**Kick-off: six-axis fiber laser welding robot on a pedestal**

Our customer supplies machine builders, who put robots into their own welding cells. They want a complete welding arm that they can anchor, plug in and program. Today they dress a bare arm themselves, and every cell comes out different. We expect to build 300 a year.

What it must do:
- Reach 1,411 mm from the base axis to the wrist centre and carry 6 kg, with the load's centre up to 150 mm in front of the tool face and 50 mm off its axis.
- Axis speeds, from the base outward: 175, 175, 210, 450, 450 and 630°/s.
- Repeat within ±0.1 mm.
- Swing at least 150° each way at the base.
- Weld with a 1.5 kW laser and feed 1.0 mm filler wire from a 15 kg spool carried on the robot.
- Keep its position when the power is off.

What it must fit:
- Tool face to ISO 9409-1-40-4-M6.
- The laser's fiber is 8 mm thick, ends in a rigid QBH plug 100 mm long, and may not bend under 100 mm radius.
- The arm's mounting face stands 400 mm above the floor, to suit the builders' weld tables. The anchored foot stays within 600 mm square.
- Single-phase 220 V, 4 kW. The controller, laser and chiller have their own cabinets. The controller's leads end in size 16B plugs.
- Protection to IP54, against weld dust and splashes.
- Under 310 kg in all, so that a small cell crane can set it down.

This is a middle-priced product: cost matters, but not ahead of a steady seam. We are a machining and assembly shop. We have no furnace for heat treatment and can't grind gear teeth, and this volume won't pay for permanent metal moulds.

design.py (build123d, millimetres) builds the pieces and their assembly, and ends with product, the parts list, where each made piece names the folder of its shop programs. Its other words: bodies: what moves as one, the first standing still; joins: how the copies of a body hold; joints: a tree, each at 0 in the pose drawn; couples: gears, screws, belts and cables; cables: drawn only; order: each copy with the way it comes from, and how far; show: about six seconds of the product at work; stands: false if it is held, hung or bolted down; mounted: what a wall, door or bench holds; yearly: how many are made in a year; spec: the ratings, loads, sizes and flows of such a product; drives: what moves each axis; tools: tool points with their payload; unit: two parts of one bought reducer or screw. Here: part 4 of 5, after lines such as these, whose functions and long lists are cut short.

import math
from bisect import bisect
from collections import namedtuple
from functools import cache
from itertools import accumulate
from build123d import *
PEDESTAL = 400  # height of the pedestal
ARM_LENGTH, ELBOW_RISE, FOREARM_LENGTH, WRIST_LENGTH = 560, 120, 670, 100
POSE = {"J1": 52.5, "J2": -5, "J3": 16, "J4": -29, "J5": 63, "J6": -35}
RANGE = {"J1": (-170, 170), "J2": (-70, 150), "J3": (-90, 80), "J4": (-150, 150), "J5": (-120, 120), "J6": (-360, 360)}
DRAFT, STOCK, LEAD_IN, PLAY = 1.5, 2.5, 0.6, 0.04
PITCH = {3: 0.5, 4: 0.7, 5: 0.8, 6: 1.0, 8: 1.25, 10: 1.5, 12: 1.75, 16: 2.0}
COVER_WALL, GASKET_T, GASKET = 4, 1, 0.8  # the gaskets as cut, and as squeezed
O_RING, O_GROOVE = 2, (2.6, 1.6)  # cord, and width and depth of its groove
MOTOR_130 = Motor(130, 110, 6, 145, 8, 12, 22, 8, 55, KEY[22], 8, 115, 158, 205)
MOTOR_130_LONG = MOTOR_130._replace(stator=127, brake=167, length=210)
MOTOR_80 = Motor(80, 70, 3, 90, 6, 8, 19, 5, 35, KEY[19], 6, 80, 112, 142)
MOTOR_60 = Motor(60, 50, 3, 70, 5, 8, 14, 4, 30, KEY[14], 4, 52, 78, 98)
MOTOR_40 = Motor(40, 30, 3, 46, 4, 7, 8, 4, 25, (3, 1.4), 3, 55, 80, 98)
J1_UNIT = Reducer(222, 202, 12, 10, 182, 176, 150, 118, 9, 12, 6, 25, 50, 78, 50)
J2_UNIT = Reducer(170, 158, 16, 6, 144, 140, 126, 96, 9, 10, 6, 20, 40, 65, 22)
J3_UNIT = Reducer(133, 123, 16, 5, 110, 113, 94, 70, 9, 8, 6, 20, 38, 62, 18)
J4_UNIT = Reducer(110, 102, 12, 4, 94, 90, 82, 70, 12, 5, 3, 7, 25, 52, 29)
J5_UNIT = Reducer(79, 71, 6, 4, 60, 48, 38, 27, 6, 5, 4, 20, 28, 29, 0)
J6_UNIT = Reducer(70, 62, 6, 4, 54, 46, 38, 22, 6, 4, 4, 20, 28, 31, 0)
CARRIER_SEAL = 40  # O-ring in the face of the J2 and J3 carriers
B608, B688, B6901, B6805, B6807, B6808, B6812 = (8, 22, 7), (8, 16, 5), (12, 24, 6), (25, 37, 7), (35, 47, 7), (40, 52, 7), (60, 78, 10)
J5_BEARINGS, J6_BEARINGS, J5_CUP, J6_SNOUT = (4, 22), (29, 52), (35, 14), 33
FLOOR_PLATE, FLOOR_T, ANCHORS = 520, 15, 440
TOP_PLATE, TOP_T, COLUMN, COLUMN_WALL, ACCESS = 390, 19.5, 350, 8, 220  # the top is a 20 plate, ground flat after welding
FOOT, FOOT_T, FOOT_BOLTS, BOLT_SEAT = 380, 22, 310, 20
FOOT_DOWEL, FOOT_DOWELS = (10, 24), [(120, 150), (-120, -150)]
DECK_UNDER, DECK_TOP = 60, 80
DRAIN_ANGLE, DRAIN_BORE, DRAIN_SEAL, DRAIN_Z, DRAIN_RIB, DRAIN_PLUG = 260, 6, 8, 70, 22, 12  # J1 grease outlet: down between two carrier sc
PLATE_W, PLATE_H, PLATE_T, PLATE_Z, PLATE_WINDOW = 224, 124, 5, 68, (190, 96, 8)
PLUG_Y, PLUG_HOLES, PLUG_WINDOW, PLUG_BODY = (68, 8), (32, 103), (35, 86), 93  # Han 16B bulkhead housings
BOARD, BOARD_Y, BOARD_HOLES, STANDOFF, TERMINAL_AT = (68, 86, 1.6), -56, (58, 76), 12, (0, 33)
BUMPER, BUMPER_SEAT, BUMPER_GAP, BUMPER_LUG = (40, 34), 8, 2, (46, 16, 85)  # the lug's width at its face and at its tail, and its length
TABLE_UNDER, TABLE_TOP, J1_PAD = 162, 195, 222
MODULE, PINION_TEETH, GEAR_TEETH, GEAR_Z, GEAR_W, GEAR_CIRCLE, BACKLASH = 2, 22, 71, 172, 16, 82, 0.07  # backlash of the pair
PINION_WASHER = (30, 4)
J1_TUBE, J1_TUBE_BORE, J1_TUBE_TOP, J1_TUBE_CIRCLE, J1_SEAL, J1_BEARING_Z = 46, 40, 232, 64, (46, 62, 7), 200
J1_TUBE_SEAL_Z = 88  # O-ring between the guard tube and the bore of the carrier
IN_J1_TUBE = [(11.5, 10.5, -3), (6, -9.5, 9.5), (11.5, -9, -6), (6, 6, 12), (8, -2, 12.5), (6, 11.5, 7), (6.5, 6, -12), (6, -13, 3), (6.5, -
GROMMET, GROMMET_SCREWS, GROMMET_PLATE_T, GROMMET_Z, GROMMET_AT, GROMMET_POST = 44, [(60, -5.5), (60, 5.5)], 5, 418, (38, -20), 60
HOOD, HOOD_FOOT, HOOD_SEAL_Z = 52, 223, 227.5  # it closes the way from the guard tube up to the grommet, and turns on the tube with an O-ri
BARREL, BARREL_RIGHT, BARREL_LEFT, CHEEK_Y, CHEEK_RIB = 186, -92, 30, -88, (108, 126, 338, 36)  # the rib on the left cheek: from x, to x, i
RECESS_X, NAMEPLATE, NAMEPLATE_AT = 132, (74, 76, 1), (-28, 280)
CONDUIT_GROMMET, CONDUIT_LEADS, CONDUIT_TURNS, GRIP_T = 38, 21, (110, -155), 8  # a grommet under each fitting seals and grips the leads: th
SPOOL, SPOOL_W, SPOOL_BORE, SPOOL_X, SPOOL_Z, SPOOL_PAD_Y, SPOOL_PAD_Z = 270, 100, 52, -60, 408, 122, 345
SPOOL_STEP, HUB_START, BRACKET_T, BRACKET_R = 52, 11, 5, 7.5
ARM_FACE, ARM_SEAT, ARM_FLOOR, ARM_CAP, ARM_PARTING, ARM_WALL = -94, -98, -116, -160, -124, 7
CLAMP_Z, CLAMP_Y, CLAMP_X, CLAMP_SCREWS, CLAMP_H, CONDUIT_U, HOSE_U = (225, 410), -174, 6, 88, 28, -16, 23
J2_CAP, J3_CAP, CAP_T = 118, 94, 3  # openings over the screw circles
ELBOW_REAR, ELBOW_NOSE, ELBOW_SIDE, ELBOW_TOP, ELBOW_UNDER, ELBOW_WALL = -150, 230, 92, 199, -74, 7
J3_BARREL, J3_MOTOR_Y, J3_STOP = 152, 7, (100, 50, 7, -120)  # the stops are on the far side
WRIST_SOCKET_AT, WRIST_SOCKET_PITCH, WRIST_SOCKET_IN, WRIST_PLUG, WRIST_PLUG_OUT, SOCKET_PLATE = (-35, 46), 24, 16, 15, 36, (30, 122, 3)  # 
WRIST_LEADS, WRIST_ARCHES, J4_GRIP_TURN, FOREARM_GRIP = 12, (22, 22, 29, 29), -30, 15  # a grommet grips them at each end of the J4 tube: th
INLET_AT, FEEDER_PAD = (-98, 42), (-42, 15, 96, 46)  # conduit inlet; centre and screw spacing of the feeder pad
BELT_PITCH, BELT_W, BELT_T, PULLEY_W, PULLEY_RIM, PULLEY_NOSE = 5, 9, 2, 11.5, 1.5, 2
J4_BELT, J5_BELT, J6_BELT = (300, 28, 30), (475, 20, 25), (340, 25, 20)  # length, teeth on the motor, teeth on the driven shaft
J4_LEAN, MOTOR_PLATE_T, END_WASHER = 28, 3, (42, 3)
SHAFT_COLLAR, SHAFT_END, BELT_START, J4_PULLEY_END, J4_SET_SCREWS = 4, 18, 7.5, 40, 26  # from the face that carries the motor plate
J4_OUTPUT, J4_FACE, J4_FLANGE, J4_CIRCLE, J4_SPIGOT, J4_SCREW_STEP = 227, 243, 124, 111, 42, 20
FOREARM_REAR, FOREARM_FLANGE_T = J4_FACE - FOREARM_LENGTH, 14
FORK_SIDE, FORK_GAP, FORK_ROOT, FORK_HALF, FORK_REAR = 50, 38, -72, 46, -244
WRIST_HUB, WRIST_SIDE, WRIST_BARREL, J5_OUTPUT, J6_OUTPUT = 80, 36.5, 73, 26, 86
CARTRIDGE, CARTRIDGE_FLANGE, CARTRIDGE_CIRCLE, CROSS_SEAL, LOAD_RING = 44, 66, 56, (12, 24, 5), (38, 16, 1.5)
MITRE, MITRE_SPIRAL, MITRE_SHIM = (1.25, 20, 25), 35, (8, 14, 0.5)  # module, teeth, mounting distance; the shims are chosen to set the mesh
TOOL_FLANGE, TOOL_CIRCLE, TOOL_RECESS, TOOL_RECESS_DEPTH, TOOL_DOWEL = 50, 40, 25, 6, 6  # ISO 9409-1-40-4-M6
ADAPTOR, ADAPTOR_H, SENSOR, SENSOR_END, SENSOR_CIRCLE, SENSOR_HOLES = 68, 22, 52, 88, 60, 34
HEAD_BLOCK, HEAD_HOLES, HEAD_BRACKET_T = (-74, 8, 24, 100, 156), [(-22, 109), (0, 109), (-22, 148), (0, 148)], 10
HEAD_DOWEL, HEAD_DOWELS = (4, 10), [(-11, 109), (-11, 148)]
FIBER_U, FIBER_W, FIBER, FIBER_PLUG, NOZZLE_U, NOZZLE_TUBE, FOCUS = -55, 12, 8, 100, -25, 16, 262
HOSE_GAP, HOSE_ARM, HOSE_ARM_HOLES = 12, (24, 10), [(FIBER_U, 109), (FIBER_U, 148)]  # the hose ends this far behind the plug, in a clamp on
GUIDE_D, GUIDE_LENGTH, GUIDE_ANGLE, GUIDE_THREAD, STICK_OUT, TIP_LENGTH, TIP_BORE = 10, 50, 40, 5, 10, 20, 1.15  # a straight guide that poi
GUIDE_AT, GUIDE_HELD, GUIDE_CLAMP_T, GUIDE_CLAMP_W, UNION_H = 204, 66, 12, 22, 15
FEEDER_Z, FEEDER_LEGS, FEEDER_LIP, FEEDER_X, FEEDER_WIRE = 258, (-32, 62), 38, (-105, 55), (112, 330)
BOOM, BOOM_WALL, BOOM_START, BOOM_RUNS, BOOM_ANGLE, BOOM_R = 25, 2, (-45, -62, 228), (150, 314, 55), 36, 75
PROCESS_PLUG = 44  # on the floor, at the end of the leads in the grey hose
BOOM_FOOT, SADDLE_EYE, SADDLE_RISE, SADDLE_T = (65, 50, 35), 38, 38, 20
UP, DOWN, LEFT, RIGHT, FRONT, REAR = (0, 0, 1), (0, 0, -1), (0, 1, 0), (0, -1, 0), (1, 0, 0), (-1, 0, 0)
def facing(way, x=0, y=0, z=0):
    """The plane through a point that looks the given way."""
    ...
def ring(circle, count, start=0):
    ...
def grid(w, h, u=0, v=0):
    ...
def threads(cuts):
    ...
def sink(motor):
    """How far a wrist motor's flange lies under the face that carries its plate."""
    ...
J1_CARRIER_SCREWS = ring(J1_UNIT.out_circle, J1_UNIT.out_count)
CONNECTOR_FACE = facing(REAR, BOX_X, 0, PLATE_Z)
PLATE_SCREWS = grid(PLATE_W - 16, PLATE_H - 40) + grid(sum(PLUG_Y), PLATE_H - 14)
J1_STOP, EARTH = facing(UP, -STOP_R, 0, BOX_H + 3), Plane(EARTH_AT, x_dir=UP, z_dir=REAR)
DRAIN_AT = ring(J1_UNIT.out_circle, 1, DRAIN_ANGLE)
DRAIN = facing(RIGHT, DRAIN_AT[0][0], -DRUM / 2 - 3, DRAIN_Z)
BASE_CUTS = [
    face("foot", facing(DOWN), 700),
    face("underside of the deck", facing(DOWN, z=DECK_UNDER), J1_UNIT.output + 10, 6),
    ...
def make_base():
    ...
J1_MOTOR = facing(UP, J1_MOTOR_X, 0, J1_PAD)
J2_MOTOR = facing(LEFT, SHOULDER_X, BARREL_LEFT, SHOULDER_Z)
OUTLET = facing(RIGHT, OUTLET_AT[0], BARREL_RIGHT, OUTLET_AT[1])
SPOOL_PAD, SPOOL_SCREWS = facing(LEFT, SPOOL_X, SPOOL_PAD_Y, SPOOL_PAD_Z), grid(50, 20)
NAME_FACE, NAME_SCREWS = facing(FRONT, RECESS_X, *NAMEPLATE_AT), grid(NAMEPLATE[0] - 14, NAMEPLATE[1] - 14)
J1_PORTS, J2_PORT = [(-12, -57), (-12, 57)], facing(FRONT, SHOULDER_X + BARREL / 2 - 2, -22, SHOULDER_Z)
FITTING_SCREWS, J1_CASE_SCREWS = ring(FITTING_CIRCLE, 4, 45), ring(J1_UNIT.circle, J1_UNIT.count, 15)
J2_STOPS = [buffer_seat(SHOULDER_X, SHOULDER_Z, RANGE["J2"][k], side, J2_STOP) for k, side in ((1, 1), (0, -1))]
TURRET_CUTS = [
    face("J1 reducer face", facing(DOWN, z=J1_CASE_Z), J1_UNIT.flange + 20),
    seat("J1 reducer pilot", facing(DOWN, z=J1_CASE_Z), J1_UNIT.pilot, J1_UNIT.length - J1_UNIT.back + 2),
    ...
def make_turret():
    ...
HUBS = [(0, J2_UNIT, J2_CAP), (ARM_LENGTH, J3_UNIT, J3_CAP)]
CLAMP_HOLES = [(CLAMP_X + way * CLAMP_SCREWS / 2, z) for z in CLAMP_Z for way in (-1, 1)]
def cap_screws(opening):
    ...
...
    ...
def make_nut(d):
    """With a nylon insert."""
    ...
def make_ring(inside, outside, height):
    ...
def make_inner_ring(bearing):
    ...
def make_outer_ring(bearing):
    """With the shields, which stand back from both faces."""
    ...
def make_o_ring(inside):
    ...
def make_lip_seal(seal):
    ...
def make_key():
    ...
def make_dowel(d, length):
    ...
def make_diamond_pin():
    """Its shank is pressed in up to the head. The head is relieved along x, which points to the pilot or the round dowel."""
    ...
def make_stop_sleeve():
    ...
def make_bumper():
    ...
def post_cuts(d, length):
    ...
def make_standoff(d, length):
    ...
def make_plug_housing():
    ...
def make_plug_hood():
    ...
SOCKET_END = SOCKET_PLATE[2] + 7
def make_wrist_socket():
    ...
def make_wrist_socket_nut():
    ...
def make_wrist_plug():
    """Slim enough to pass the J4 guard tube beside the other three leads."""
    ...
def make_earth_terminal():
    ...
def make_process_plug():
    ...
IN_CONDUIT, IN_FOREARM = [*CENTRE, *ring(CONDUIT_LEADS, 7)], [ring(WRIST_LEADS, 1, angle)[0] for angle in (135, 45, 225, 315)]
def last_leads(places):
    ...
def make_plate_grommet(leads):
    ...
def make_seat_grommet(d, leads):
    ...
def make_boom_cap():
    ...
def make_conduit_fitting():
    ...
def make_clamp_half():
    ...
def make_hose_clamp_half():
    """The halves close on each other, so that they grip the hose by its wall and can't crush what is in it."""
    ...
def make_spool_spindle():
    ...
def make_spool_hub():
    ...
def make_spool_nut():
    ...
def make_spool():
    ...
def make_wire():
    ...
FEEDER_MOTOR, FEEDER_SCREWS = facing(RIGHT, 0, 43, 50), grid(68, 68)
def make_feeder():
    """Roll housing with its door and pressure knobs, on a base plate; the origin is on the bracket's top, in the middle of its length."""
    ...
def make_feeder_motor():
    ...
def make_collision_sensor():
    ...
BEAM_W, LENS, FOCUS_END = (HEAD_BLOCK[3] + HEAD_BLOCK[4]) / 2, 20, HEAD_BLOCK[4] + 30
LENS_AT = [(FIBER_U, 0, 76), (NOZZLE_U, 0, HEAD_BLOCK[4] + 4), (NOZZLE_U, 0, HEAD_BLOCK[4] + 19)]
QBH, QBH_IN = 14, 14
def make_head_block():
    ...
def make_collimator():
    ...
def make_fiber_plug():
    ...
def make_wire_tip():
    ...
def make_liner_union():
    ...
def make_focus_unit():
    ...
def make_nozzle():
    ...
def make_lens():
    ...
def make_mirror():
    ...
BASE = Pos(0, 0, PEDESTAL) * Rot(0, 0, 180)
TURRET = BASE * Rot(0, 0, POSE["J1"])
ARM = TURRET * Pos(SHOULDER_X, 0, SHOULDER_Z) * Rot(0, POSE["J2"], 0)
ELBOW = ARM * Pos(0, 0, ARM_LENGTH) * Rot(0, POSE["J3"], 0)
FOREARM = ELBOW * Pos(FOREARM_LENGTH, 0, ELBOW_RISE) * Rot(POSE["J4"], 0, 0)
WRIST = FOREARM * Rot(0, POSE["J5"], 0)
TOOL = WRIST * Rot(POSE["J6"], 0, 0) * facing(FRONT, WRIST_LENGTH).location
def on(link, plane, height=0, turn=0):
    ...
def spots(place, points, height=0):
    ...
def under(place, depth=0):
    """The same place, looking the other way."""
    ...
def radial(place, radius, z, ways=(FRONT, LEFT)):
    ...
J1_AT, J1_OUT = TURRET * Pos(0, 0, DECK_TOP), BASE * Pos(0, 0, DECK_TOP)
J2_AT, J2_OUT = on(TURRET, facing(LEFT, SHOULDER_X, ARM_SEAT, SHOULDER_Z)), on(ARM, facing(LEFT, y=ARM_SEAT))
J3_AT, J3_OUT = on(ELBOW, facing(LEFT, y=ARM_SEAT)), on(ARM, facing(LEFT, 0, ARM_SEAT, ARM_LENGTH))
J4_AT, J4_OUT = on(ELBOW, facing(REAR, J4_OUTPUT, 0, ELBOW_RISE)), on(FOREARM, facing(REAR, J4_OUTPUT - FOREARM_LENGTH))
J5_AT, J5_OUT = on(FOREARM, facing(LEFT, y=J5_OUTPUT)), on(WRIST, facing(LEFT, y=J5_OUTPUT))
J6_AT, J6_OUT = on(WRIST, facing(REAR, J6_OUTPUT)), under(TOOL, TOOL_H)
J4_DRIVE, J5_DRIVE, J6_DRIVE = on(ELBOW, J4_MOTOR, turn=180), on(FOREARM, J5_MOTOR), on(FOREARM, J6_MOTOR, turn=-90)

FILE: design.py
MOTORS = {"J1": (MOTOR_130, on(TURRET, J1_MOTOR)), "J2": (MOTOR_130_LONG, on(TURRET, J2_MOTOR)), "J3": (MOTOR_80, on(ELBOW, J3_MOTOR)),
          **{joint: (m, under(place, sink(m))) for joint, m, place in (("J4", MOTOR_60, J4_DRIVE), ("J5", MOTOR_60, J5_DRIVE), ("J6", MOTOR_40, J6_DRIVE))}}
J4_BACK, J5_SIDE, CROSS = on(ELBOW, J4_REAR), on(FOREARM, FORK_LEFT), on(WRIST, facing(RIGHT))
CARTRIDGE_AT, J6_MITRE = on(FOREARM, facing(RIGHT, y=-CARTRIDGE_START)), on(WRIST, facing(FRONT), turn=180 / MITRE[1])
PULLEYS = [place * Pos(0, 0, SHAFT_COLLAR) for place in (J4_DRIVE, J5_DRIVE, J5_SIDE, CROSS * Pos(0, 0, FORK_SIDE), J6_DRIVE)]
WASHERS = [place * Pos(0, 0, PULLEY_H) for place in PULLEYS]
BELT_Z = BELT_START + (PULLEY_W - BELT_W) / 2
PLATE_AT = on(BASE, CONNECTOR_FACE, GASKET)
BOARD_AT = under(PLATE_AT * Pos(BOARD_Y, 0), STANDOFF)
GROMMETS = [under(PLATE_AT, GROMMET_POST) * Pos(*GROMMET_AT) * Rot(0, 0, 90), TURRET * Pos(0, 0, GROMMET_Z), on(ELBOW, J4_GRIP, GROMMET_POST)]
IN_GROMMETS = [GROMMETS[0], GROMMETS[1] * Rot(0, 0, 225)]  # the leads lie untwisted at J1 = 0
J4_GROMMETS = [J4_BACK * Pos(0, 0, GROMMET_POST), on(FOREARM, FOREARM_FACE, -FOREARM_GRIP)]  # and at J4 = 0
SOCKETS_AT = on(ELBOW, WRIST_SOCKET)
SOCKETS = spots(SOCKETS_AT, WRIST_SOCKETS)
COVERS = [on(ELBOW, SIDE_FACE), on(ELBOW, REAR_FACE), J5_SIDE, on(FOREARM, FORK_RIGHT)]
BUMPERS = [*(on(TURRET, plane) for plane in J2_STOPS), *(on(ELBOW, plane) for plane in J3_STOPS)]
CAPS, FITTINGS = [on(ARM, facing(RIGHT, 0, ARM_CAP, z)) for z in (0, ARM_LENGTH)], [on(TURRET, OUTLET), on(ELBOW, INLET)]
CONDUIT_GROMMETS = [FITTINGS[0] * Pos(0, 0, -GRIP_T) * Rot(0, 0, CONDUIT_TURNS[0]), under(FITTINGS[1]) * Rot(0, 0, CONDUIT_TURNS[1])]
CLAMPS = [on(ARM, facing(RIGHT, CLAMP_X, CLAMP_Y, z)) for z in CLAMP_Z]
SPOOL_AT, FEEDER_AT, BOOM_AT = on(TURRET, facing(LEFT, SPOOL_X, SPOOL_SEAT, SPOOL_Z)), ELBOW * Pos(FEEDER_MID, 0, FEEDER_Z), ELBOW * Pos(*BOOM_START)
BOOM_SIN, BOOM_COS = math.sin(math.radians(BOOM_ANGLE)), math.cos(math.radians(BOOM_ANGLE))
BOOM_END = (BOOM_RUNS[0] + 2 * BOOM_R * BOOM_SIN + BOOM_RUNS[1] * BOOM_COS + BOOM_RUNS[2], 0, 2 * BOOM_R * (1 - BOOM_COS) + BOOM_RUNS[1] * BOOM_SIN)
SADDLE_AT, SPOOL_BRACKET_AT = on(BOOM_AT, facing(FRONT, *BOOM_END), -SADDLE_T - 5), TURRET * Pos(SPOOL_X, SPOOL_PAD_Y, SPOOL_PAD_Z)
BRACKET_AT, LASER_AT = TOOL * Pos(0, 0, SENSOR_END), TOOL * HEAD_ON_TOOL
GUIDE_CLAMP_AT, FIBER_AT = LASER_AT * Pos(NOZZLE_U, 0, GUIDE_AT), LASER_AT * Pos(FIBER_U, 0, FIBER_W)
HOSE_ARM_AT, TRUMPETS = on(LASER_AT, HEAD_FLANK), [SADDLE_AT * Pos(0, SADDLE_RISE, SADDLE_T), under(SADDLE_AT * Pos(0, SADDLE_RISE))]
HOSE_CLAMPS = [under(HOSE_ARM_AT * Pos(FIBER_U, HOSE_CLAMP_W)), HOSE_ARM_AT * Pos(FIBER_U, HOSE_CLAMP_W, 2 * HEAD_SIDE)]
TIP_AT = GUIDE_CLAMP_AT * WIRE_LINE * Pos(0, 0, STICK_OUT)
UNIONS = [TIP_AT * Pos(0, 0, TIP_LENGTH + GUIDE_LENGTH), on(SPOOL_BRACKET_AT, LINER_SEAT)]
DOWELS = [TOOL * Pos(*DOWEL_AT[0], -8), under(J4_OUT, J4_FLANGE_H - 8) * Pos(*FOREARM_DOWEL[0])]
SMALL_DOWELS = [BRACKET_AT * Pos(*BRACKET_DOWELS[0], -DOWEL_IN), on(BRACKET_AT, HEAD_BRACKET_FACE) * Pos(*HEAD_DOWELS[0], -DOWEL_IN)]
DIAMOND_PINS = [TOOL * Pos(*SENSOR_DOWEL[0], ADAPTOR_H) * Rot(0, 0, SENSOR_DOWEL_ANGLE), under(BRACKET_AT * Pos(*BRACKET_DOWELS[1])), under(on(BRACKET_AT, HEAD_BRACKET_FACE) * Pos(*HEAD_DOWELS[1])) * Rot(0, 0, 90)]
PROCESS_AT = on(BASE, Plane((590, -400, PROCESS_PLUG / 2 - PEDESTAL), x_dir=UP, z_dir=(1, -1, 0)))


def case_screws(place, unit, start=0):
    return spots(under(place, -unit.front), ring(unit.circle, unit.count, start))


def flange_screws(*joints):
    return [p for m, place in map(MOTORS.get, joints) for p in spots(place, ring(m.circle, 4, 45), m.flange)]


def cover_screws(cover, *places):
    return [p for place in places for p in spots(place, cover.screws, GASKET + cover.seat)]


# Screws in the reducers are class 12.9. All go in with medium threadlocker, which also seals the through holes and the grease plugs.
CAP, BUTTON, SET = "ISO4762", "ISO7380", "ISO4026"
SCREWS = {
    "Foot bolt": (CAP, 16, 40, spots(BASE, grid(FOOT_BOLTS, FOOT_BOLTS), BOLT_SEAT + 3)),
    "J1 carrier screw": (CAP, 12, 40, spots(under(BASE, -DECK_UNDER), J1_CARRIER_SCREWS)),
    "J1 tube screw": (CAP, 5, 14, spots(under(BASE, J1_TUBE_FLANGE - DECK_UNDER), ring(J1_TUBE_CIRCLE, 4, 45))),
    "Earth screw": (CAP, 6, 10, [on(BASE, EARTH, 1)]),
    "Connector plate screw": (CAP, 5, 14, spots(PLATE_AT, PLATE_SCREWS, PLATE_T)),
    "Plug screw": (CAP, 4, 8, spots(PLATE_AT, PLUG_SCREWS, PLATE_T + 4)),
    "Grommet plate screw": (CAP, 5, 14, [p for place in GROMMETS for p in spots(place, GROMMET_SCREWS, GROMMET_PLATE_T)]),
    "Board screw": (BUTTON, 3, 6, spots(BOARD_AT, grid(*BOARD_HOLES), BOARD[2])),
    "Stop screw": (CAP, 10, 25, [place * Pos(0, 0, BUMPER_SEAT) for place in BUMPERS]),
    "J1 case screw": (CAP, 10, 40, case_screws(J1_AT, J1_UNIT, 15)),
    "Centre gear screw": (CAP, 6, 25, spots(TURRET, ring(GEAR_CIRCLE, 6), GEAR_Z + GEAR_W)),
    "Pinion screw": (BUTTON, 8, 20, [under(MOTORS["J1"][1], MOTOR_130.collar + PINION_H + PINION_WASHER[1])]),
    "Large motor screw": (CAP, 8, 25, flange_screws("J1", "J2")),
    "Grease plug": (SET, 10, 10, [*spots(TURRET, J1_PORTS, J1_PAD - 5), on(TURRET, J2_PORT), under(J2_OUT, ARM_SEAT - ARM_FLOOR), under(J3_OUT, ARM_SEAT - ARM_FLOOR), on(ELBOW, J3_PORT),
                                  *(on(WRIST, port) for port in MITRE_PORTS)]),
    "Drain plug": (SET, DRAIN_PLUG, 12, [on(BASE, DRAIN, -1.5)]),
    "J2 case screw": (CAP, 6, 30, case_screws(J2_AT, J2_UNIT)),
    "J2 input screw": (CAP, 8, 70, [under(J2_AT, -input_seat(MOTOR_130, BARREL_LEFT - ARM_SEAT))]),
    "Fitting screw": (CAP, 4, 12, [p for place in FITTINGS for p in spots(place, FITTING_SCREWS, 4)]),
    "Nameplate screw": (BUTTON, 3, 6, spots(on(TURRET, NAME_FACE), NAME_SCREWS, NAMEPLATE[2])),
    "Spool bracket screw": (CAP, 8, 16, spots(on(TURRET, SPOOL_PAD), SPOOL_SCREWS, BRACKET_T)),
    "J2 carrier screw": (CAP, 10, 35, spots(under(J2_OUT, ARM_SEAT - ARM_FLOOR), ring(J2_UNIT.out_circle, J2_UNIT.out_count))),
    "J3 carrier screw": (CAP, 8, 30, spots(under(J3_OUT, ARM_SEAT - ARM_FLOOR), ring(J3_UNIT.out_circle, J3_UNIT.out_count))),
    "Cap screw": (BUTTON, 4, 10, [p for place, hub in zip(CAPS, HUBS) for p in spots(place, cap_screws(hub[2]), CAP_T)]),
    "Clamp screw": (CAP, 6, 65, spots(on(ARM, facing(RIGHT, y=CLAMP_Y)), CLAMP_HOLES, 2 * CLAMP_H)),
    "J3 case screw": (CAP, 5, 30, case_screws(J3_AT, J3_UNIT)),
    "J3 input screw": (CAP, 6, 60, [under(J3_AT, -input_seat(MOTOR_80, J3_MOTOR_Y - ARM_SEAT))]),
    "J3 motor screw": (CAP, 6, 20, flange_screws("J3")),
    "Side cover screw": (CAP, 5, 20, cover_screws(SIDE, COVERS[0])),
    "Rear cover screw": (CAP, 5, 70, cover_screws(BACK, COVERS[1])),
    "Belt cover screw": (CAP, 4, 16, cover_screws(BELT, *COVERS[2:])),
    "Motor plate screw": (CAP, 4, 10, [*spots(on(ELBOW, J4_MOTOR), J4_PLATE_SCREWS, MOTOR_PLATE_T), *spots(J5_DRIVE, J5_PLATE_SCREWS, MOTOR_PLATE_T), *spots(on(FOREARM, J6_MOTOR), J6_PLATE_SCREWS, MOTOR_PLATE_T)]),
    "Small motor screw": (CAP, 5, 20, flange_screws("J4", "J5")),
    "J6 motor screw": (CAP, 4, 16, flange_screws("J6")),
    "Wrist socket screw": (CAP, 4, 10, spots(SOCKETS_AT, WRIST_SOCKET_SCREWS, SOCKET_PLATE[2])),
    "Pulley screw": (BUTTON, 4, 12, [place * Pos(0, 0, END_WASHER[1]) for place in WASHERS[:3]]),
    "J6 pulley screw": (BUTTON, 3, 10, [place * Pos(0, 0, END_WASHER[1]) for place in WASHERS[3:]]),
    "J4 case screw": (CAP, 4, 30, case_screws(J4_AT, J4_UNIT)),
    "Drive tube set screw": (SET, 5, 8, [p for z in DRIVE_FLATS for p in radial(J4_AT, TUBE_FLAT + 8, J4_UNIT.length + 1 + z)]),
    "J4 output screw": (CAP, 5, 20, spots(under(J4_OUT, J4_FLANGE_H - J4_POCKETS), J4_OUTPUT_SCREWS)),
    "Forearm screw": (CAP, 6, 25, spots(under(J4_OUT, J4_FLANGE_H + FOREARM_FLANGE_T), FOREARM_SCREWS)),
    "Wrist case screw": (CAP, 4, 16, [*spots(J5_AT, ring(J5_UNIT.circle, J5_UNIT.count), J5_UNIT.back), *case_screws(J6_AT, J6_UNIT)]),

    "J5 output screw": (CAP, 5, 16, spots(on(WRIST, J5_FLOOR), J5_OUTPUT_SCREWS, LOAD_RING[2])),
    "Cartridge screw": (BUTTON, 4, 10, spots(CARTRIDGE_AT, CARTRIDGE_SCREWS, CARTRIDGE_H)),
    "Mitre set screw": (SET, 4, 6, [p for place in (CROSS, J6_MITRE) for p in radial(place, MITRE_FLAT + 6, MITRE_SCREW, [FRONT])]),
    "Tool flange screw": (CAP, 4, 10, spots(TOOL, J6_OUTPUT_SCREWS, 4 - TOOL_H)),
    "Adaptor screw": (CAP, 6, 16, spots(TOOL, TOOL_SCREWS, ADAPTOR_SEAT)),
    "Sensor screw": (CAP, 4, 16, spots(TOOL, SENSOR_SCREWS, ADAPTOR_H + 8)),
    "Head bracket screw": (CAP, 5, 16, spots(TOOL, BRACKET_SCREWS, SENSOR_END + HEAD_BRACKET_T - 4)),
    "Head screw": (CAP, 5, 18, [*spots(on(BRACKET_AT, HEAD_BRACKET_BACK), HEAD_HOLES), *spots(HOSE_ARM_AT, HOSE_ARM_HOLES, HOSE_ARM[1])]),
    "Hose clamp screw": (CAP, 5, 60, spots(under(HOSE_CLAMPS[1]), HOSE_CLAMP_HOLES)),
    "Guide set screw": (SET, 4, 6, [*radial(GUIDE_CLAMP_AT, NOZZLE_TUBE / 2 - PLAY + 6, 0, [FRONT]), *radial(on(GUIDE_CLAMP_AT, GUIDE_EYE), (GUIDE_D - PLAY) / 2 + 6, 0, [FRONT])]),
    "Feeder bracket screw": (CAP, 6, 16, spots(on(ELBOW, FEEDER_SEAT), grid(*FEEDER_PAD[2:]), BRACKET_T)),
    "Feeder bolt": (CAP, 6, 18, spots(FEEDER_AT, FEEDER_BOLTS, 4)),
    "Feeder motor screw": (CAP, 5, 25, spots(on(FEEDER_AT, FEEDER_MOTOR), FEEDER_SCREWS, 16)),
    "Boom foot screw": (CAP, 6, 14, spots(on(BOOM_AT, facing(LEFT, y=FOOT_BACK)), FOOT_HOLES, BRACKET_T)),
    "Boom set screw": (SET, 8, 12, [*spots(on(BOOM_AT, facing(RIGHT, y=-BOOM / 2 - 12)), FOOT_HOLES[:1]), *radial(SADDLE_AT, BOOM / 2 + 12, SADDLE_T / 2, [RIGHT])]),
    "Boom key screw": (SET, 8, 35, spots(on(BOOM_AT, facing(RIGHT, y=math.sqrt((BOOM / 2 - BOOM_WALL) ** 2 - 3.4 ** 2) - 35)), FOOT_HOLES[1:])),  # its tip bears on the far wall
}


def screws(name):
    standard, d, length, places = SCREWS[name]
    return [place * make_screw(standard, d, length) for place in places]


def each(piece, *places):
    return [place * piece for place in places]


def motor_parts(maker, *joints):
    return each(maker(MOTORS[joints[0]][0]), *(MOTORS[joint][1] for joint in joints))


if __name__ == "__main__":
    assembly = Compound(children=[
        Location() * make_floor_plate(),  # Floor plate-1
        Pos(0, 0, FLOOR_T) * make_column(),  # Column-1
        Pos(0, 0, PEDESTAL - TOP_T) * make_top_plate(),  # Top plate-1
        *each(make_dowel(*FOOT_DOWEL), *spots(BASE, FOOT_DOWELS, -FOOT_DOWEL[1] / 2)),  # Foot dowel
        BASE * make_base(),  # Base-1
        *each(make_ring(17, 30, 3), *spots(BASE, grid(FOOT_BOLTS, FOOT_BOLTS), BOLT_SEAT)),  # Foot washer
        on(BASE, EARTH) * make_earth_terminal(),  # Earth terminal-1
        on(BASE, CONNECTOR_FACE) * make_connector_gasket(),  # Connector gasket-1
        PLATE_AT * make_connector_plate(),  # Connector plate-1
        PLATE_AT * Pos(PLUG_Y[0], 0, PLATE_T) * make_plug_housing(),  # Power socket-1
        PLATE_AT * Pos(PLUG_Y[0], 0, PLATE_T) * make_plug_hood(),  # Power plug-1
        PLATE_AT * Pos(PLUG_Y[1], 0, PLATE_T) * make_plug_housing(),  # Signal socket-1
        PLATE_AT * Pos(PLUG_Y[1], 0, PLATE_T) * make_plug_hood(),  # Signal plug-1
        *each(make_standoff(3, STANDOFF), *spots(BOARD_AT, grid(*BOARD_HOLES), -STANDOFF)),  # Standoff
        *each(make_standoff(5, GROMMET_POST), *spots(under(PLATE_AT), GROMMET_POSTS), *spots(on(ELBOW, J4_GRIP), GROMMET_SCREWS)),  # Grommet post
        *each(make_grommet_plate(), *GROMMETS),  # Grommet plate
        *each(make_plate_grommet(IN_J1_TUBE), *IN_GROMMETS),  # Harness grommet
        *each(make_seat_grommet(CONDUIT_GROMMET, last_leads(IN_CONDUIT)), *CONDUIT_GROMMETS),  # Conduit grommet
        J4_GROMMETS[0] * make_plate_grommet(last_leads(IN_FOREARM)),  # J4 grommet-1
        J4_GROMMETS[1] * make_seat_grommet(J4_SPIGOT, last_leads(IN_FOREARM)),  # Forearm grommet-1
        BOARD_AT * make_battery_board(),  # Battery board-1
        on(BASE, J1_STOP) * make_stop_pin(),  # Stop pin-1
        on(BASE, J1_STOP) * make_stop_sleeve(),  # Stop sleeve-1
        *each(make_bumper(), *BUMPERS),  # Bumper
        BASE * Pos(0, 0, DECK_UNDER - J1_TUBE_FLANGE) * make_j1_guard_tube(),  # J1 guard tube-1
        *each(make_o_ring(J1_TUBE), BASE * Pos(0, 0, J1_TUBE_SEAL_Z), TURRET * Pos(0, 0, HOOD_SEAL_Z)),  # J1 tube seal
        TURRET * Pos(0, 0, HOOD_FOOT) * make_j1_hood(),  # J1 hood-1
        J1_OUT * Pos(*DRAIN_AT[0], -O_GROOVE[1] / 2) * make_o_ring(DRAIN_SEAL),  # Drain seal-1
        J1_OUT * make_reducer_output(J1_UNIT),  # J1 reducer carrier-1
        J1_AT * make_reducer_case(J1_UNIT, 15),  # J1 reducer case-1
        J1_AT * make_j1_input(),  # J1 reducer input-1
        J1_AT * Pos(0, 0, J1_UNIT.back + 8) * make_o_ring(J1_UNIT.pilot - 4),  # J1 reducer seal-1
        TURRET * Pos(0, 0, GEAR_Z) * make_centre_gear(),  # Centre gear-1
        TURRET * Pos(0, 0, J1_BEARING_Z) * make_inner_ring(B6812),  # Centre gear bearing inner-1
        TURRET * Pos(0, 0, J1_BEARING_Z) * make_outer_ring(B6812),  # Centre gear bearing outer-1
        TURRET * Pos(0, 0, J1_PAD - J1_SEAL[2]) * make_lip_seal(J1_SEAL),  # Lip seal-1
        TURRET * make_turret(),  # Turret-1
        on(TURRET, NAME_FACE) * make_nameplate(),  # Nameplate-1
        *motor_parts(make_motor_stator, "J1"),  # Motor 130 stator
        *motor_parts(make_motor_rotor, "J1"),  # Motor 130 rotor
        *motor_parts(make_motor_brake, "J1"),  # Motor 130 brake
        *motor_parts(make_motor_encoder, "J1"),  # Motor 130 encoder
        *motor_parts(make_motor_stator, "J2"),  # Motor 130 long stator
        *motor_parts(make_motor_rotor, "J2"),  # Motor 130 long rotor
        *motor_parts(make_motor_brake, "J2"),  # Motor 130 long brake
        *motor_parts(make_motor_encoder, "J2"),  # Motor 130 long encoder
        *each(make_o_ring(motor_seal(MOTOR_130)), *(MOTORS[joint][1] * Pos(0, 0, 0.8) for joint in ("J1", "J2"))),  # Motor 130 seal
        MOTORS["J1"][1] * Pos(0, 0, -MOTOR_130.collar - PINION_H) * make_pinion(),  # Pinion-1
        MOTORS["J1"][1] * Pos(0, 0, -MOTOR_130.collar - PINION_H - PINION_WASHER[1]) * make_pinion_washer(),  # Pinion washer-1
        J2_AT * make_reducer_case(J2_UNIT),  # J2 reducer case-1
        J2_OUT * make_reducer_output(J2_UNIT),  # J2 reducer carrier-1
        J2_AT * make_input_gear(J2_UNIT, MOTOR_130, BARREL_LEFT - ARM_SEAT),  # J2 reducer input-1
        J2_AT * Pos(0, 0, J2_UNIT.back + 8) * make_o_ring(J2_UNIT.pilot - 4),  # J2 reducer seal-1
        *each(make_o_ring(CARRIER_SEAL), J2_OUT * Pos(0, 0, 0.8), J3_OUT * Pos(0, 0, 0.8)),  # Carrier seal
        *each(make_conduit_fitting(), *FITTINGS),  # Conduit fitting
        ARM * make_lower_arm(),  # Lower arm-1
        CAPS[0] * make_shoulder_cap(),  # Shoulder cap-1
        CAPS[1] * make_elbow_cap(),  # Elbow cap-1
        *each(make_clamp_half(), *CLAMPS, *(under(place, -2 * CLAMP_H) for place in CLAMPS)),  # Conduit clamp half
        ELBOW * make_elbow_housing(),  # Elbow housing-1
        J3_AT * make_reducer_case(J3_UNIT),  # J3 reducer case-1
        J3_OUT * make_reducer_output(J3_UNIT),  # J3 reducer carrier-1
        J3_AT * make_input_gear(J3_UNIT, MOTOR_80, J3_MOTOR_Y - ARM_SEAT),  # J3 reducer input-1
        J3_AT * Pos(0, 0, J3_UNIT.back + 8) * make_o_ring(J3_UNIT.pilot - 4),  # J3 reducer seal-1
        *motor_parts(make_motor_stator, "J3"),  # Motor 80 stator
        *motor_parts(make_motor_rotor, "J3"),  # Motor 80 rotor
        *motor_parts(make_motor_brake, "J3"),  # Motor 80 brake
        *motor_parts(make_motor_encoder, "J3"),  # Motor 80 encoder
        MOTORS["J3"][1] * Pos(0, 0, 0.8) * make_o_ring(motor_seal(MOTOR_80)),  # Motor 80 seal-1
        COVERS[0] * make_side_gasket(),  # Side gasket-1
        COVERS[0] * Pos(0, 0, GASKET) * make_side_cover(),  # Side cover-1
        SOCKETS_AT * make_wrist_socket_plate(),  # Wrist socket plate-1
        *each(make_wrist_socket(), *SOCKETS[::2]),  # Wrist socket
        *each(make_wrist_plug(), *SOCKETS[::2]),  # Wrist plug
        *each(make_wrist_socket(), *SOCKETS[1::2]),  # Encoder socket
        *each(make_wrist_plug(), *SOCKETS[1::2]),  # Encoder plug
        *each(make_wrist_socket_nut(), *spots(SOCKETS_AT, WRIST_SOCKETS, SOCKET_PLATE[2])),  # Socket nut
        COVERS[1] * make_rear_gasket(),  # Rear gasket-1
        COVERS[1] * Pos(0, 0, GASKET) * make_rear_cover(),  # Rear cover-1
        *motor_parts(make_motor_stator, "J4", "J5"),  # Motor 60 stator
        *motor_parts(make_motor_rotor, "J4", "J5"),  # Motor 60 rotor
        *motor_parts(make_motor_brake, "J4", "J5"),  # Motor 60 brake
        *motor_parts(make_motor_encoder, "J4", "J5"),  # Motor 60 encoder
        *motor_parts(make_motor_stator, "J6"),  # Motor 40 stator
        *motor_parts(make_motor_rotor, "J6"),  # Motor 40 rotor
        *motor_parts(make_motor_brake, "J6"),  # Motor 40 brake
        *motor_parts(make_motor_encoder, "J6"),  # Motor 40 encoder
        on(ELBOW, J4_MOTOR) * make_j4_motor_plate(),  # J4 motor plate-1
        J5_DRIVE * make_j5_motor_plate(),  # J5 motor plate-1
        on(FOREARM, J6_MOTOR) * make_j6_motor_plate(),  # J6 motor plate-1
        PULLEYS[0] * make_j4_motor_pulley(),  # J4 motor pulley-1
        PULLEYS[1] * make_j5_motor_pulley(),  # J5 motor pulley-1
        PULLEYS[2] * make_wrist_pulley(),  # Wrist pulley-1
        PULLEYS[3] * make_cross_shaft_pulley(),  # Cross shaft pulley-1
        PULLEYS[4] * make_j6_motor_pulley(),  # J6 motor pulley-1
        *each(make_end_washer(), *WASHERS[:3]),  # End washer
        *each(make_j6_end_washer(), *WASHERS[3:]),  # J6 end washer
        on(ELBOW, J4_MOTOR, BELT_Z, 270 - J4_LEAN) * make_belt(J4_BELT),  # J4 belt-1
        on(FOREARM, J5_MOTOR, BELT_Z) * make_belt(J5_BELT),  # J5 belt-1
        on(FOREARM, J6_MOTOR, BELT_Z) * make_belt(J6_BELT),  # J6 belt-1
        J4_BACK * Pos(0, 0, BELT_START) * make_j4_pulley(),  # J4 pulley-1
        J4_AT * Pos(0, 0, J4_UNIT.length + 1) * make_drive_tube(),  # Drive tube-1
        J4_BACK * Pos(0, 0, -B6807[2] - 1) * make_inner_ring(B6807),  # Drive tube bearing inner-1
        J4_BACK * Pos(0, 0, -B6807[2] - 1) * make_outer_ring(B6807),  # Drive tube bearing outer-1
        J4_BACK * Pos(0, 0, J4_PULLEY_END - B6805[2]) * make_inner_ring(B6805),  # Guard tube bearing inner-1
        J4_BACK * Pos(0, 0, J4_PULLEY_END - B6805[2]) * make_outer_ring(B6805),  # Guard tube bearing outer-1
        J4_AT * make_reducer_case(J4_UNIT),  # J4 circular spline-1
        J4_OUT * make_reducer_output(J4_UNIT),  # J4 flexspline-1
        J4_AT * make_j4_wave_generator(),  # J4 wave generator-1
        under(J4_OUT) * make_j4_flange(),  # J4 flange-1
        J4_OUT * Pos(0, 0, -J4_FLANGE_H - 4) * make_j4_guard_tube(),  # J4 guard tube-1
        J4_BACK * Pos(0, 0, J4_TUBE_END) * make_j4_tube_bush(),  # J4 tube bush-1
        FOREARM * make_forearm(),  # Forearm-1
        *each(make_belt_gasket(), *COVERS[2:]),  # Belt gasket
        *each(make_belt_cover(), *(place * Pos(0, 0, GASKET) for place in COVERS[2:])),  # Belt cover
        J5_AT * make_reducer_case(J5_UNIT),  # J5 circular spline-1
        J5_OUT * make_reducer_output(J5_UNIT),  # J5 flexspline-1
        J5_AT * make_j5_wave_generator(),  # J5 wave generator-1
        J5_AT * Pos(0, 0, J5_BEARINGS[0]) * make_inner_ring(B688),  # J5 tail bearing inner-1
        J5_AT * Pos(0, 0, J5_BEARINGS[0]) * make_outer_ring(B688),  # J5 tail bearing outer-1
        J5_AT * Pos(0, 0, J5_BEARINGS[1]) * make_inner_ring(B6901),  # J5 input bearing inner-1
        J5_AT * Pos(0, 0, J5_BEARINGS[1]) * make_outer_ring(B6901),  # J5 input bearing outer-1
        WRIST * make_wrist_head(),  # Wrist head-1
        on(WRIST, J5_FLOOR) * make_load_ring(),  # Load ring-1
        CARTRIDGE_AT * make_cartridge(),  # Cartridge-1
        CROSS * Pos(0, 0, WRIST_SIDE - B6808[2]) * make_inner_ring(B6808),  # Wrist bearing inner-1
        CROSS * Pos(0, 0, WRIST_SIDE - B6808[2]) * make_outer_ring(B6808),  # Wrist bearing outer-1
        CARTRIDGE_AT * make_lip_seal(CROSS_SEAL),  # Cross shaft seal-1
        *each(make_inner_ring(B608), *(CARTRIDGE_AT * Pos(0, 0, z) for z in CROSS_BEARINGS)),  # Cross shaft bearing inner
        *each(make_outer_ring(B608), *(CARTRIDGE_AT * Pos(0, 0, z) for z in CROSS_BEARINGS)),  # Cross shaft bearing outer
        CARTRIDGE_AT * Pos(0, 0, CROSS_BEARINGS[0] + B608[2]) * make_spacer(),  # Spacer-1
        CROSS * Pos(0, 0, CROSS_START) * make_cross_shaft(),  # Cross shaft-1
        on(CROSS, facing(FRONT, B608[0] / 2 - 1.2, 0, CROSS_START + CROSS_KEY_Z)) * make_key(),  # Key-1
        CROSS * make_mitre_gear(1),  # Mitre gear-1
        J6_MITRE * make_mitre_gear(-1),  # J6 mitre gear-1
        *each(make_ring(*MITRE_SHIM), *(place * Pos(0, 0, MITRE[2]) for place in (CROSS, J6_MITRE))),  # Mitre shim
        J6_AT * make_reducer_case(J6_UNIT),  # J6 circular spline-1
        J6_OUT * make_reducer_output(J6_UNIT),  # J6 flexspline-1
        under(J6_MITRE, -J6_OUTPUT) * make_j6_wave_generator(),  # J6 wave generator-1
        *each(make_inner_ring(B6901), *(J6_AT * Pos(0, 0, z) for z in J6_BEARINGS)),  # J6 input bearing inner
        *each(make_outer_ring(B6901), *(J6_AT * Pos(0, 0, z) for z in J6_BEARINGS)),  # J6 input bearing outer
        TOOL * Pos(0, 0, -TOOL_H) * make_tool_flange(),  # Tool flange-1
        *each(make_dowel(TOOL_DOWEL, 14), *DOWELS),  # Dowel
        *each(make_dowel(*HEAD_DOWEL), *SMALL_DOWELS),  # Head dowel
        *each(make_diamond_pin(), *DIAMOND_PINS),  # Diamond pin
        TOOL * make_tool_adaptor(),  # Tool adaptor-1
        TOOL * Pos(0, 0, ADAPTOR_H) * make_collision_sensor(),  # Collision sensor-1
        BRACKET_AT * make_head_bracket(),  # Head bracket-1
        LASER_AT * make_head_block(),  # Head block-1
        LASER_AT * Pos(FIBER_U, 0) * make_collimator(),  # Collimator-1
        FIBER_AT * make_fiber_plug(),  # Fiber plug-1
        HOSE_ARM_AT * make_hose_arm(),  # Hose arm-1
        *each(make_hose_clamp_half(), *HOSE_CLAMPS),  # Hose clamp half
        LASER_AT * Pos(NOZZLE_U, 0) * make_focus_unit(),  # Focus unit-1
        LASER_AT * Pos(NOZZLE_U, 0, FOCUS - 30) * make_nozzle(),  # Nozzle-1
        *each(make_lens(), *(LASER_AT * Pos(*at) for at in LENS_AT)),  # Lens
        *each(make_mirror(), LASER_AT * Pos(FIBER_U, 0, BEAM_W) * Rot(0, 135, 0), LASER_AT * Pos(NOZZLE_U, 0, BEAM_W) * Rot(0, -45, 0)),  # Mirror
        GUIDE_CLAMP_AT * make_guide_clamp(),  # Guide clamp-1
        TIP_AT * Pos(0, 0, TIP_LENGTH) * make_wire_guide(),  # Wire guide-1
        TIP_AT * make_wire_tip(),  # Wire tip-1
        *each(make_liner_union(), *UNIONS),  # Liner union
        SPOOL_BRACKET_AT * make_spool_bracket(),  # Spool bracket-1
        SPOOL_AT * make_spool_spindle(),  # Spool spindle-1
        under(SPOOL_AT, BRACKET_T) * make_nut(12),  # Spindle nut-1
        SPOOL_AT * make_spool_hub(),  # Spool hub-1
        SPOOL_AT * Pos(0, 0, HUB_START) * make_spool(),  # Spool-1
        SPOOL_AT * Pos(0, 0, HUB_START + 5) * make_wire(),  # Wire-1
        SPOOL_AT * Pos(0, 0, HUB_START + SPOOL_W) * make_spool_nut(),  # Spool nut-1
        ELBOW * Pos(FEEDER_MID, 0, ELBOW_TOP) * make_feeder_bracket(),  # Feeder bracket-1
        FEEDER_AT * make_feeder(),  # Feeder-1
        on(FEEDER_AT, FEEDER_MOTOR) * make_feeder_motor(),  # Feeder motor-1
        *each(make_nut(6), *(under(place) for place in spots(FEEDER_AT, FEEDER_BOLTS, -BRACKET_T))),  # Feeder nut
        BOOM_AT * make_boom_foot(),  # Boom foot-1
        BOOM_AT * make_boom(),  # Boom-1

        *each(make_boom_cap(), on(BOOM_AT, facing(REAR)), on(BOOM_AT, facing(FRONT, *BOOM_END))),  # Boom cap
        SADDLE_AT * make_saddle(),  # Saddle-1
        *each(make_hose_trumpet(), *TRUMPETS),  # Hose trumpet
        PROCESS_AT * make_process_plug(),  # Process plug-1
        *screws("Foot bolt"),  # Foot bolt
        *screws("J1 carrier screw"),  # J1 carrier screw
        *screws("J1 tube screw"),  # J1 tube screw
        *screws("Earth screw"),  # Earth screw
        *screws("Connector plate screw"),  # Connector plate screw
        *screws("Plug screw"),  # Plug screw
        *screws("Grommet plate screw"),  # Grommet plate screw
        *screws("Board screw"),  # Board screw
        *screws("Stop screw"),  # Stop screw
        *screws("J1 case screw"),  # J1 case screw
        *screws("Centre gear screw"),  # Centre gear screw
        *screws("Pinion screw"),  # Pinion screw
        *screws("Large motor screw"),  # Large motor screw
        *screws("Grease plug"),  # Grease plug
        *screws("Drain plug"),  # Drain plug
        *screws("J2 case screw"),  # J2 case screw
        *screws("J2 input screw"),  # J2 input screw
        *screws("Fitting screw"),  # Fitting screw
        *screws("Nameplate screw"),  # Nameplate screw
        *screws("Spool bracket screw"),  # Spool bracket screw
        *screws("J2 carrier screw"),  # J2 carrier screw
        *screws("J3 carrier screw"),  # J3 carrier screw
        *screws("Cap screw"),  # Cap screw
        *screws("Clamp screw"),  # Clamp screw
        *screws("J3 case screw"),  # J3 case screw
        *screws("J3 input screw"),  # J3 input screw
        *screws("J3 motor screw"),  # J3 motor screw
        *screws("Side cover screw"),  # Side cover screw
        *screws("Rear cover screw"),  # Rear cover screw
        *screws("Belt cover screw"),  # Belt cover screw
        *screws("Motor plate screw"),  # Motor plate screw
        *screws("Small motor screw"),  # Small motor screw
        *screws("J6 motor screw"),  # J6 motor screw
        *screws("Wrist socket screw"),  # Wrist socket screw
        *screws("Pulley screw"),  # Pulley screw
        *screws("J6 pulley screw"),  # J6 pulley screw
        *screws("J4 case screw"),  # J4 case screw
        *screws("Drive tube set screw"),  # Drive tube set screw
        *screws("J4 output screw"),  # J4 output screw
        *screws("Forearm screw"),  # Forearm screw
        *screws("Wrist case screw"),  # Wrist case screw
        *screws("J5 output screw"),  # J5 output screw
        *screws("Cartridge screw"),  # Cartridge screw
        *screws("Mitre set screw"),  # Mitre set screw
        *screws("Tool flange screw"),  # Tool flange screw
        *screws("Adaptor screw"),  # Adaptor screw
        *screws("Sensor screw"),  # Sensor screw
        *screws("Head bracket screw"),  # Head bracket screw
        *screws("Head screw"),  # Head screw
        *screws("Hose clamp screw"),  # Hose clamp screw
        *screws("Guide set screw"),  # Guide set screw
        *screws("Feeder bracket screw"),  # Feeder bracket screw
        *screws("Feeder bolt"),  # Feeder bolt
        *screws("Feeder motor screw"),  # Feeder motor screw
        *screws("Boom foot screw"),  # Boom foot screw
        *screws("Boom set screw"),  # Boom set screw
        *screws("Boom key screw"),  # Boom key screw
    ])


# ================================================================ The product
YELLOW, GREEN, BLACK = "#f5b80a paint", "#1f6b34 paint", "black paint"
IRON, CAST_AL, AL = "ductile iron", "aluminium A356", "aluminium 6061-T6"  # the A356 comes from the foundry in the T6 condition
STEEL, STRONG_STEEL, ALLOY_STEEL = "mild steel S235", "structural steel S355", "alloy steel 42CrMo4"


def made(name, material, finish, cuts=()):
    return {name: {"folder": name.lower().replace(" ", "_"), "material": material, "finish": finish, **({"threads": threads(cuts)} if threads(cuts) else {})}}


def bought(name, sold_as, material=None, finish=None, grams=None, cuts=(), **more):
    stated = {"material": material, "finish": finish, "grams": grams, "threads": threads(cuts), **more}
    return {name: {"bought": sold_as, **{key: value for key, value in stated.items() if value}}}


def thread(male, d, start, end, pitch=None):
    return {"male": male, "d": d, "pitch": pitch or PITCH[d], "from": [0, 0, start], "to": [0, 0, end]}


def standoff(name, d, length, grams):
    return bought(name, f"brass hexagon standoff M{d} x {length}, male and female", "brass", "brass", grams, threads=[*threads(post_cuts(d, length)), thread(True, d, 0, -d - 1)])


def wrist_connector(name, sold_as):
    return {**bought(f"{name} socket", sold_as, "brass", "nickel", 22, threads=[thread(True, 16, 0, SOCKET_END, 1.5)]), **bought(f"{name} plug", sold_as, "PA6", "black plastic", 14)}


def servo(size, m, rating, grams):
    name, sold_as = f"Motor {size}", f"AC servo motor {m.frame} frame 220 V {rating} with shaft seal, 24 V brake, and multi-turn absolute encoder that reads its thermal protector"
    return {**bought(f"{name} stator", sold_as, "steel", "#23252d paint", 0.56 * grams), **bought(f"{name} rotor", sold_as, "steel", "steel", 0.24 * grams, rotor_cuts(m)),
            **bought(f"{name} brake", sold_as, "steel", "#23252d paint", 0.16 * grams), **bought(f"{name} encoder", sold_as, "aluminium", BLACK, 0.04 * grams)}


def reducer(joint, unit, sold_as, grams, input_cuts=()):
    parts = ("reducer case", "reducer carrier", "reducer input") if "cycloidal" in sold_as else ("circular spline", "flexspline", "wave generator")
    shares = (0.36, 0.6, 0.04) if "cycloidal" in sold_as else (0.41, 0.3, 0.29) if "hollow" in sold_as else (0.63, 0.28, 0.09)
    return {key: value for part, share, cuts in zip(parts, shares, ((), output_cuts(unit), input_cuts)) for key, value in bought(f"{joint} {part}", sold_as, "steel", "steel", share * grams, cuts).items()}


def bearing(name, sold_as, grams=None):
    more = ("steel", "steel", grams / 2) if grams else ()
    return {**bought(f"{name} inner", sold_as, *more), **bought(f"{name} outer", sold_as, *more)}


def named(name, *numbers):
    """Copies of a piece: those numbered, or all of a screw."""
    return [f"{name}-{k}" for k in numbers or range(1, len(SCREWS[name][3]) + 1)]


def one(*names):
    return [f"{name}-1" for name in names]


def motor_case_parts(size, k=1):
    return [f"Motor {size} {part}-{k}" for part in ("stator", "brake", "encoder")]


def motor(size, k=1):
    return [*motor_case_parts(size, k), f"Motor {size} rotor-{k}"]


def rings(name, *numbers):
    return [f"{name} {part}-{k}" for k in numbers or [1] for part in ("inner", "outer")]


def connector_parts(name, k):
    return [f"{name} socket-{k}", f"{name} plug-{k}"]


def span(first, last):
    return range(first, last + 1)


def point(place, at=(0, 0, 0)):
    return [round(c, 3) for c in (place * Pos(*at)).position]


def way(place, along=UP):
    return [round(c, 6) for c in (place * Pos(*Vector(along).normalized())).position - place.position]


def put(copies, place=Location(), travel=40, along=UP):
    return {"put": copies, "from": way(place, along), "travel": travel}


def drive_in(name, *numbers):
    copies = named(name, *numbers)
    return put(copies, SCREWS[name][3][(numbers or [1])[0] - 1], SCREWS[name][2] + 4)


def group(name, *steps):
    return {"group": name, "steps": list(steps)}


def first(*copies):
    return {"put": list(copies)}


def hinge(name, on_body, moves, place, along=UP, **more):
    limits = {"range": [end - POSE[name] for end in RANGE[name]]} if name in RANGE else {}
    return {"name": name, "type": "hinge", "on": on_body, "moves": moves, "at": point(place), "axis": way(place, along), **limits, **more}


def washer_steps(*numbers):
    return [step for k in numbers for step in (put(named("End washer", k), WASHERS[k - 1], 10), drive_in("Pulley screw", k))]


def cover_steps(k, name, n=1, screws=()):
    return [put(named(f"{name} gasket", n), COVERS[k], 70), put(named(f"{name} cover", n), COVERS[k], 90), drive_in(f"{name} cover screw", *screws)]


def stop_steps(*numbers):
    return [step for k in numbers for step in (put(named("Bumper", k), BUMPERS[k - 1], 10), drive_in("Stop screw", k))]


LASER_HEAD = "fiber laser wobble welding head 2 kW, QBH, two mirror motors 15 V"
POWER_PLUG, SIGNAL_PLUG = "Han 40 EEE connector set size 16B, 40 poles and earth, 500 V 16 A, motor power and brakes", "Han 72 DD connector set size 16B, 72 poles, encoders"
MITRE_GEAR = "hardened spiral mitre gear module 1.25, 20 teeth, bore 8, {} hand"
J5_GEAR, J6_GEAR = "sealed strain wave reducer size 17, input-shaft type, ratio 50, 21 N m, peak 44", "sealed strain wave reducer size 14, input-shaft type, ratio 50, 7 N m, peak 23"
SPOOL_HUB, WIRE_SPOOL = "spool hub for 52 mm bore with friction brake", "spool of copper-coated welding wire 1.0 mm, 15 kg"

PIECES = {
    **made("Floor plate", STEEL, GREEN), **made("Column", STEEL, GREEN), **made("Top plate", STEEL, GREEN, TOP_PLATE_CUTS),
    **made("Base", IRON, YELLOW, BASE_CUTS), **made("Turret", IRON, YELLOW, TURRET_CUTS), **made("Lower arm", IRON, YELLOW, ARM_CUTS),
    **made("Elbow housing", CAST_AL, YELLOW, ELBOW_CUTS), **made("Forearm", CAST_AL, YELLOW, FOREARM_CUTS), **made("Wrist head", CAST_AL, YELLOW, HEAD_CUTS),
    **made("Side cover", CAST_AL, YELLOW), **made("Rear cover", CAST_AL, YELLOW), **made("Belt cover", CAST_AL, YELLOW),
    **made("Side gasket", "rubber NBR", "black rubber"), **made("Rear gasket", "rubber NBR", "black rubber"), **made("Belt gasket", "rubber NBR", "black rubber"),
    **made("Connector gasket", "rubber NBR", "black rubber"), **made("Pinion washer", STRONG_STEEL, "zinc steel"),
    **made("Shoulder cap", STEEL, YELLOW), **made("Elbow cap", STEEL, YELLOW), **made("Nameplate", "aluminium 5052-H32", "aluminium"),
    **made("Connector plate", STEEL, BLACK, CONNECTOR_PLATE_CUTS), **made("Battery board", "FR4", "green plastic"),
    **made("J1 guard tube", "steel C45", "blackened steel"), **made("Centre gear", ALLOY_STEEL, "blackened steel"), **made("Pinion", ALLOY_STEEL, "blackened steel"),
    **made("Stop pin", STEEL, "blackened steel"), **made("Grommet plate", STEEL, "zinc steel"), **made("Wrist socket plate", STEEL, "zinc steel"), **made("Load ring", STRONG_STEEL, "zinc steel"),
    **made("J4 motor plate", AL, "aluminium", motor_plate_cuts(J4_PLATE)), **made("J5 motor plate", AL, "aluminium", motor_plate_cuts(J5_PLATE)), **made("J6 motor plate", AL, "aluminium", motor_plate_cuts(J6_PLATE)),
    **made("End washer", STEEL, "zinc steel"), **made("J6 end washer", STEEL, "zinc steel"), **made("J6 motor pulley", AL, "aluminium"), **made("J4 tube bush", "acetal (POM)", "white plastic"),
    **made("J4 motor pulley", AL, "aluminium"), **made("J5 motor pulley", AL, "aluminium"), **made("Wrist pulley", AL, "aluminium"), **made("Cross shaft pulley", AL, "aluminium"), **made("J4 pulley", AL, "aluminium", J4_PULLEY_CUTS),
    **made("Drive tube", "steel C45", "blackened steel"), **made("J4 guard tube", "stainless steel 304", "stainless steel"), **made("J4 flange", AL, YELLOW, J4_FLANGE_CUTS),
    **made("Cartridge", "steel C45", "blackened steel"), **made("Cross shaft", ALLOY_STEEL, "steel", CROSS_CUTS), **made("Spacer", "free-cutting steel 11SMnPb30", "steel"),
    **made("Tool flange", ALLOY_STEEL, "nickel", TOOL_FLANGE_CUTS), **made("Tool adaptor", AL, "aluminium", ADAPTOR_CUTS), **made("Head bracket", AL, "aluminium"),
    **made("Guide clamp", AL, "aluminium", GUIDE_CLAMP_CUTS), **made("Wire guide", "brass C360", "brass", GUIDE_CUTS),
    **made("Spool bracket", STRONG_STEEL, BLACK, SPOOL_BRACKET.cuts), **made("Feeder bracket", STRONG_STEEL, BLACK), **made("Boom", STRONG_STEEL, BLACK), **made("Boom foot", AL, BLACK, BOOM_FOOT_CUTS), **made("Saddle", AL, BLACK, SADDLE_CUTS),
    **made("J1 hood", AL, "aluminium"), **made("Hose arm", AL, "aluminium", HOSE_ARM_CUTS), **made("Hose trumpet", "acetal (POM)", "black plastic"),
    **servo(130, MOTOR_130, "1.5 kW 4.8 N m", 8500), **servo("130 long", MOTOR_130_LONG, "2 kW 6.4 N m", 9600), **servo(80, MOTOR_80, "750 W 2.4 N m", 3100),
    **servo(60, MOTOR_60, "200 W 0.64 N m", 1300), **servo(40, MOTOR_40, "100 W 0.32 N m", 650),
    **reducer("J1", J1_UNIT, "sealed hollow cycloidal reducer size 50, ratio 32.54, 490 N m, peak 1225", 14600, SLEEVE_CUTS), **reducer("J2", J2_UNIT, "sealed cycloidal reducer size 50, ratio 105, 490 N m, peak 1225", 7600),
    **reducer("J3", J3_UNIT, "sealed cycloidal reducer size 25, ratio 105, 245 N m, peak 612", 3800), **reducer("J4", J4_UNIT, "sealed hollow strain wave reducer size 25, ratio 50, 51 N m, peak 127, tilting moment 258", 2100, J4_HUB_CUTS),
    **reducer("J5", J5_UNIT, J5_GEAR, 700, J5_INPUT_CUTS), **bearing("J5 input bearing", J5_GEAR, 11), **bearing("J5 tail bearing", J5_GEAR, 4),
    **reducer("J6", J6_UNIT, J6_GEAR, 660), **bearing("J6 input bearing", J6_GEAR, 11),
    **bearing("Centre gear bearing", "ball bearing 6812 C3, 60 x 78 x 10", 105), **bearing("Drive tube bearing", "ball bearing 6807-2RS C3, 35 x 47 x 7", 30), **bearing("Wrist bearing", "ball bearing 6808-2RS C3, 40 x 52 x 7", 33),
    **bearing("Guard tube bearing", "BEARING 6805"), **bearing("Cross shaft bearing", "BEARING 608"),
    **bought("J1 reducer seal", f"ORING {J1_UNIT.pilot - 4}x2"), **bought("J2 reducer seal", f"ORING {J2_UNIT.pilot - 4}x2"), **bought("J3 reducer seal", f"ORING {J3_UNIT.pilot - 4}x2"),
    **bought("Motor 130 seal", f"ORING {motor_seal(MOTOR_130)}x2"), **bought("Motor 80 seal", f"ORING {motor_seal(MOTOR_80)}x2"),
    **bought("J1 tube seal", f"ORING {J1_TUBE}x2"), **bought("Carrier seal", f"ORING {CARRIER_SEAL}x2"), **bought("Lip seal", "radial shaft seal 46 x 62 x 7", "rubber FKM", "black rubber", 14),
    **bought("Drain seal", f"ORING {DRAIN_SEAL}x2"), **bought("Cross shaft seal", "radial shaft seal 12 x 24 x 5", "rubber FKM", "black rubber", 3),
    **bought("J4 belt", "toothed belt HTD 300-5M-9", "rubber CR", "black rubber", 11), **bought("J5 belt", "toothed belt HTD 475-5M-9", "rubber CR", "black rubber", 17),
    **bought("J6 belt", "toothed belt HTD 340-5M-9", "rubber CR", "black rubber", 12),
    **bought("Mitre gear", MITRE_GEAR.format("right"), "steel", "blackened steel", 32, MITRE_CUTS), **bought("J6 mitre gear", MITRE_GEAR.format("left"), "steel", "blackened steel", 32, MITRE_CUTS),
    **bought("Mitre shim", "shim ring DIN 988 8 x 14, 0.3 to 0.7 to suit", "steel", "steel", 0.4), **bought("Key", "parallel key DIN 6885 A 2x2x8", "steel", "steel", 0.3),
    **bought("Bumper", "polyurethane stop buffer 40 x 34 with steel bush, 90 Shore A", "TPU", "#e8a81c plastic", 50), **bought("Stop sleeve", "polyurethane cap for a 20 pin, 32 x 28, 90 Shore A", "TPU", "#e8a81c plastic", 17),
    **standoff("Standoff", 3, STANDOFF, 2), **standoff("Grommet post", 5, GROMMET_POST, 26),
    **bought("Power socket", POWER_PLUG, "aluminium", "grey paint", 240), **bought("Power plug", POWER_PLUG, "aluminium", "dark grey paint", 330),
    **bought("Signal socket", SIGNAL_PLUG, "aluminium", "grey paint", 220), **bought("Signal plug", SIGNAL_PLUG, "aluminium", "dark grey paint", 310),
    **bought("Conduit fitting", "flange fitting for 40 mm corrugated conduit", "PA6", "black plastic", 35), **bought("Conduit clamp half", "twin hose clamp half DIN 3015, 40 and 24", "PP", "black plastic", 30),
    **bought("Harness grommet", "split grommet for twelve leads, 44 mm", "rubber NBR", "black rubber", 22), **bought("Boom cap", "ribbed plug for tube 25 x 2", "TPE", "black plastic", 2),
    **bought("Conduit grommet", "split grommet for eight leads, 38 mm", "rubber NBR", "black rubber", 9), **bought("J4 grommet", "split grommet for four leads, 44 mm", "rubber NBR", "black rubber", 30),
    **bought("Forearm grommet", "split grommet for four leads, 42 mm", "rubber NBR", "black rubber", 13), **bought("Hose clamp half", "clamp half for a 24 mm hose", "PP", "black plastic", 14),
    **wrist_connector("Wrist", "M12 power connector set, M-coded, 5 poles and earth, 630 V 8 A"), **wrist_connector("Encoder", "M12 signal connector set, A-coded, 8 poles, shielded"),
    **bought("Socket nut", "locknut M16 x 1.5", "brass", "nickel", 3, threads=[thread(False, 16, 0, 3, 1.5)]), **bought("Earth terminal", "crimp ring terminal M6, 4 mm2", "copper", "brass", 2),
    **bought("Process plug", "circular power plug 24 V 10 A, 19 poles, to the laser's cabinet", "aluminium", "dark grey paint", 230),
    **bought("Fiber plug", "water-cooled QBH plug of the laser's delivery fiber, 2 kW, with interlock rings", "stainless steel", "steel", 170, threads=[thread(True, QBH, 0, QBH_IN, 1)]),
    **bought("Wire tip", "guide tip M6 for 1.0 mm wire, CuCrZr", "copper", "copper", 7, threads=[thread(True, 6, TIP_LENGTH, TIP_LENGTH + GUIDE_THREAD)]),
    **bought("Liner union", "push-in union M6 for a 4 mm liner, bored through", "brass", "nickel", 5, threads=[thread(True, 6, 0, -GUIDE_THREAD)]),
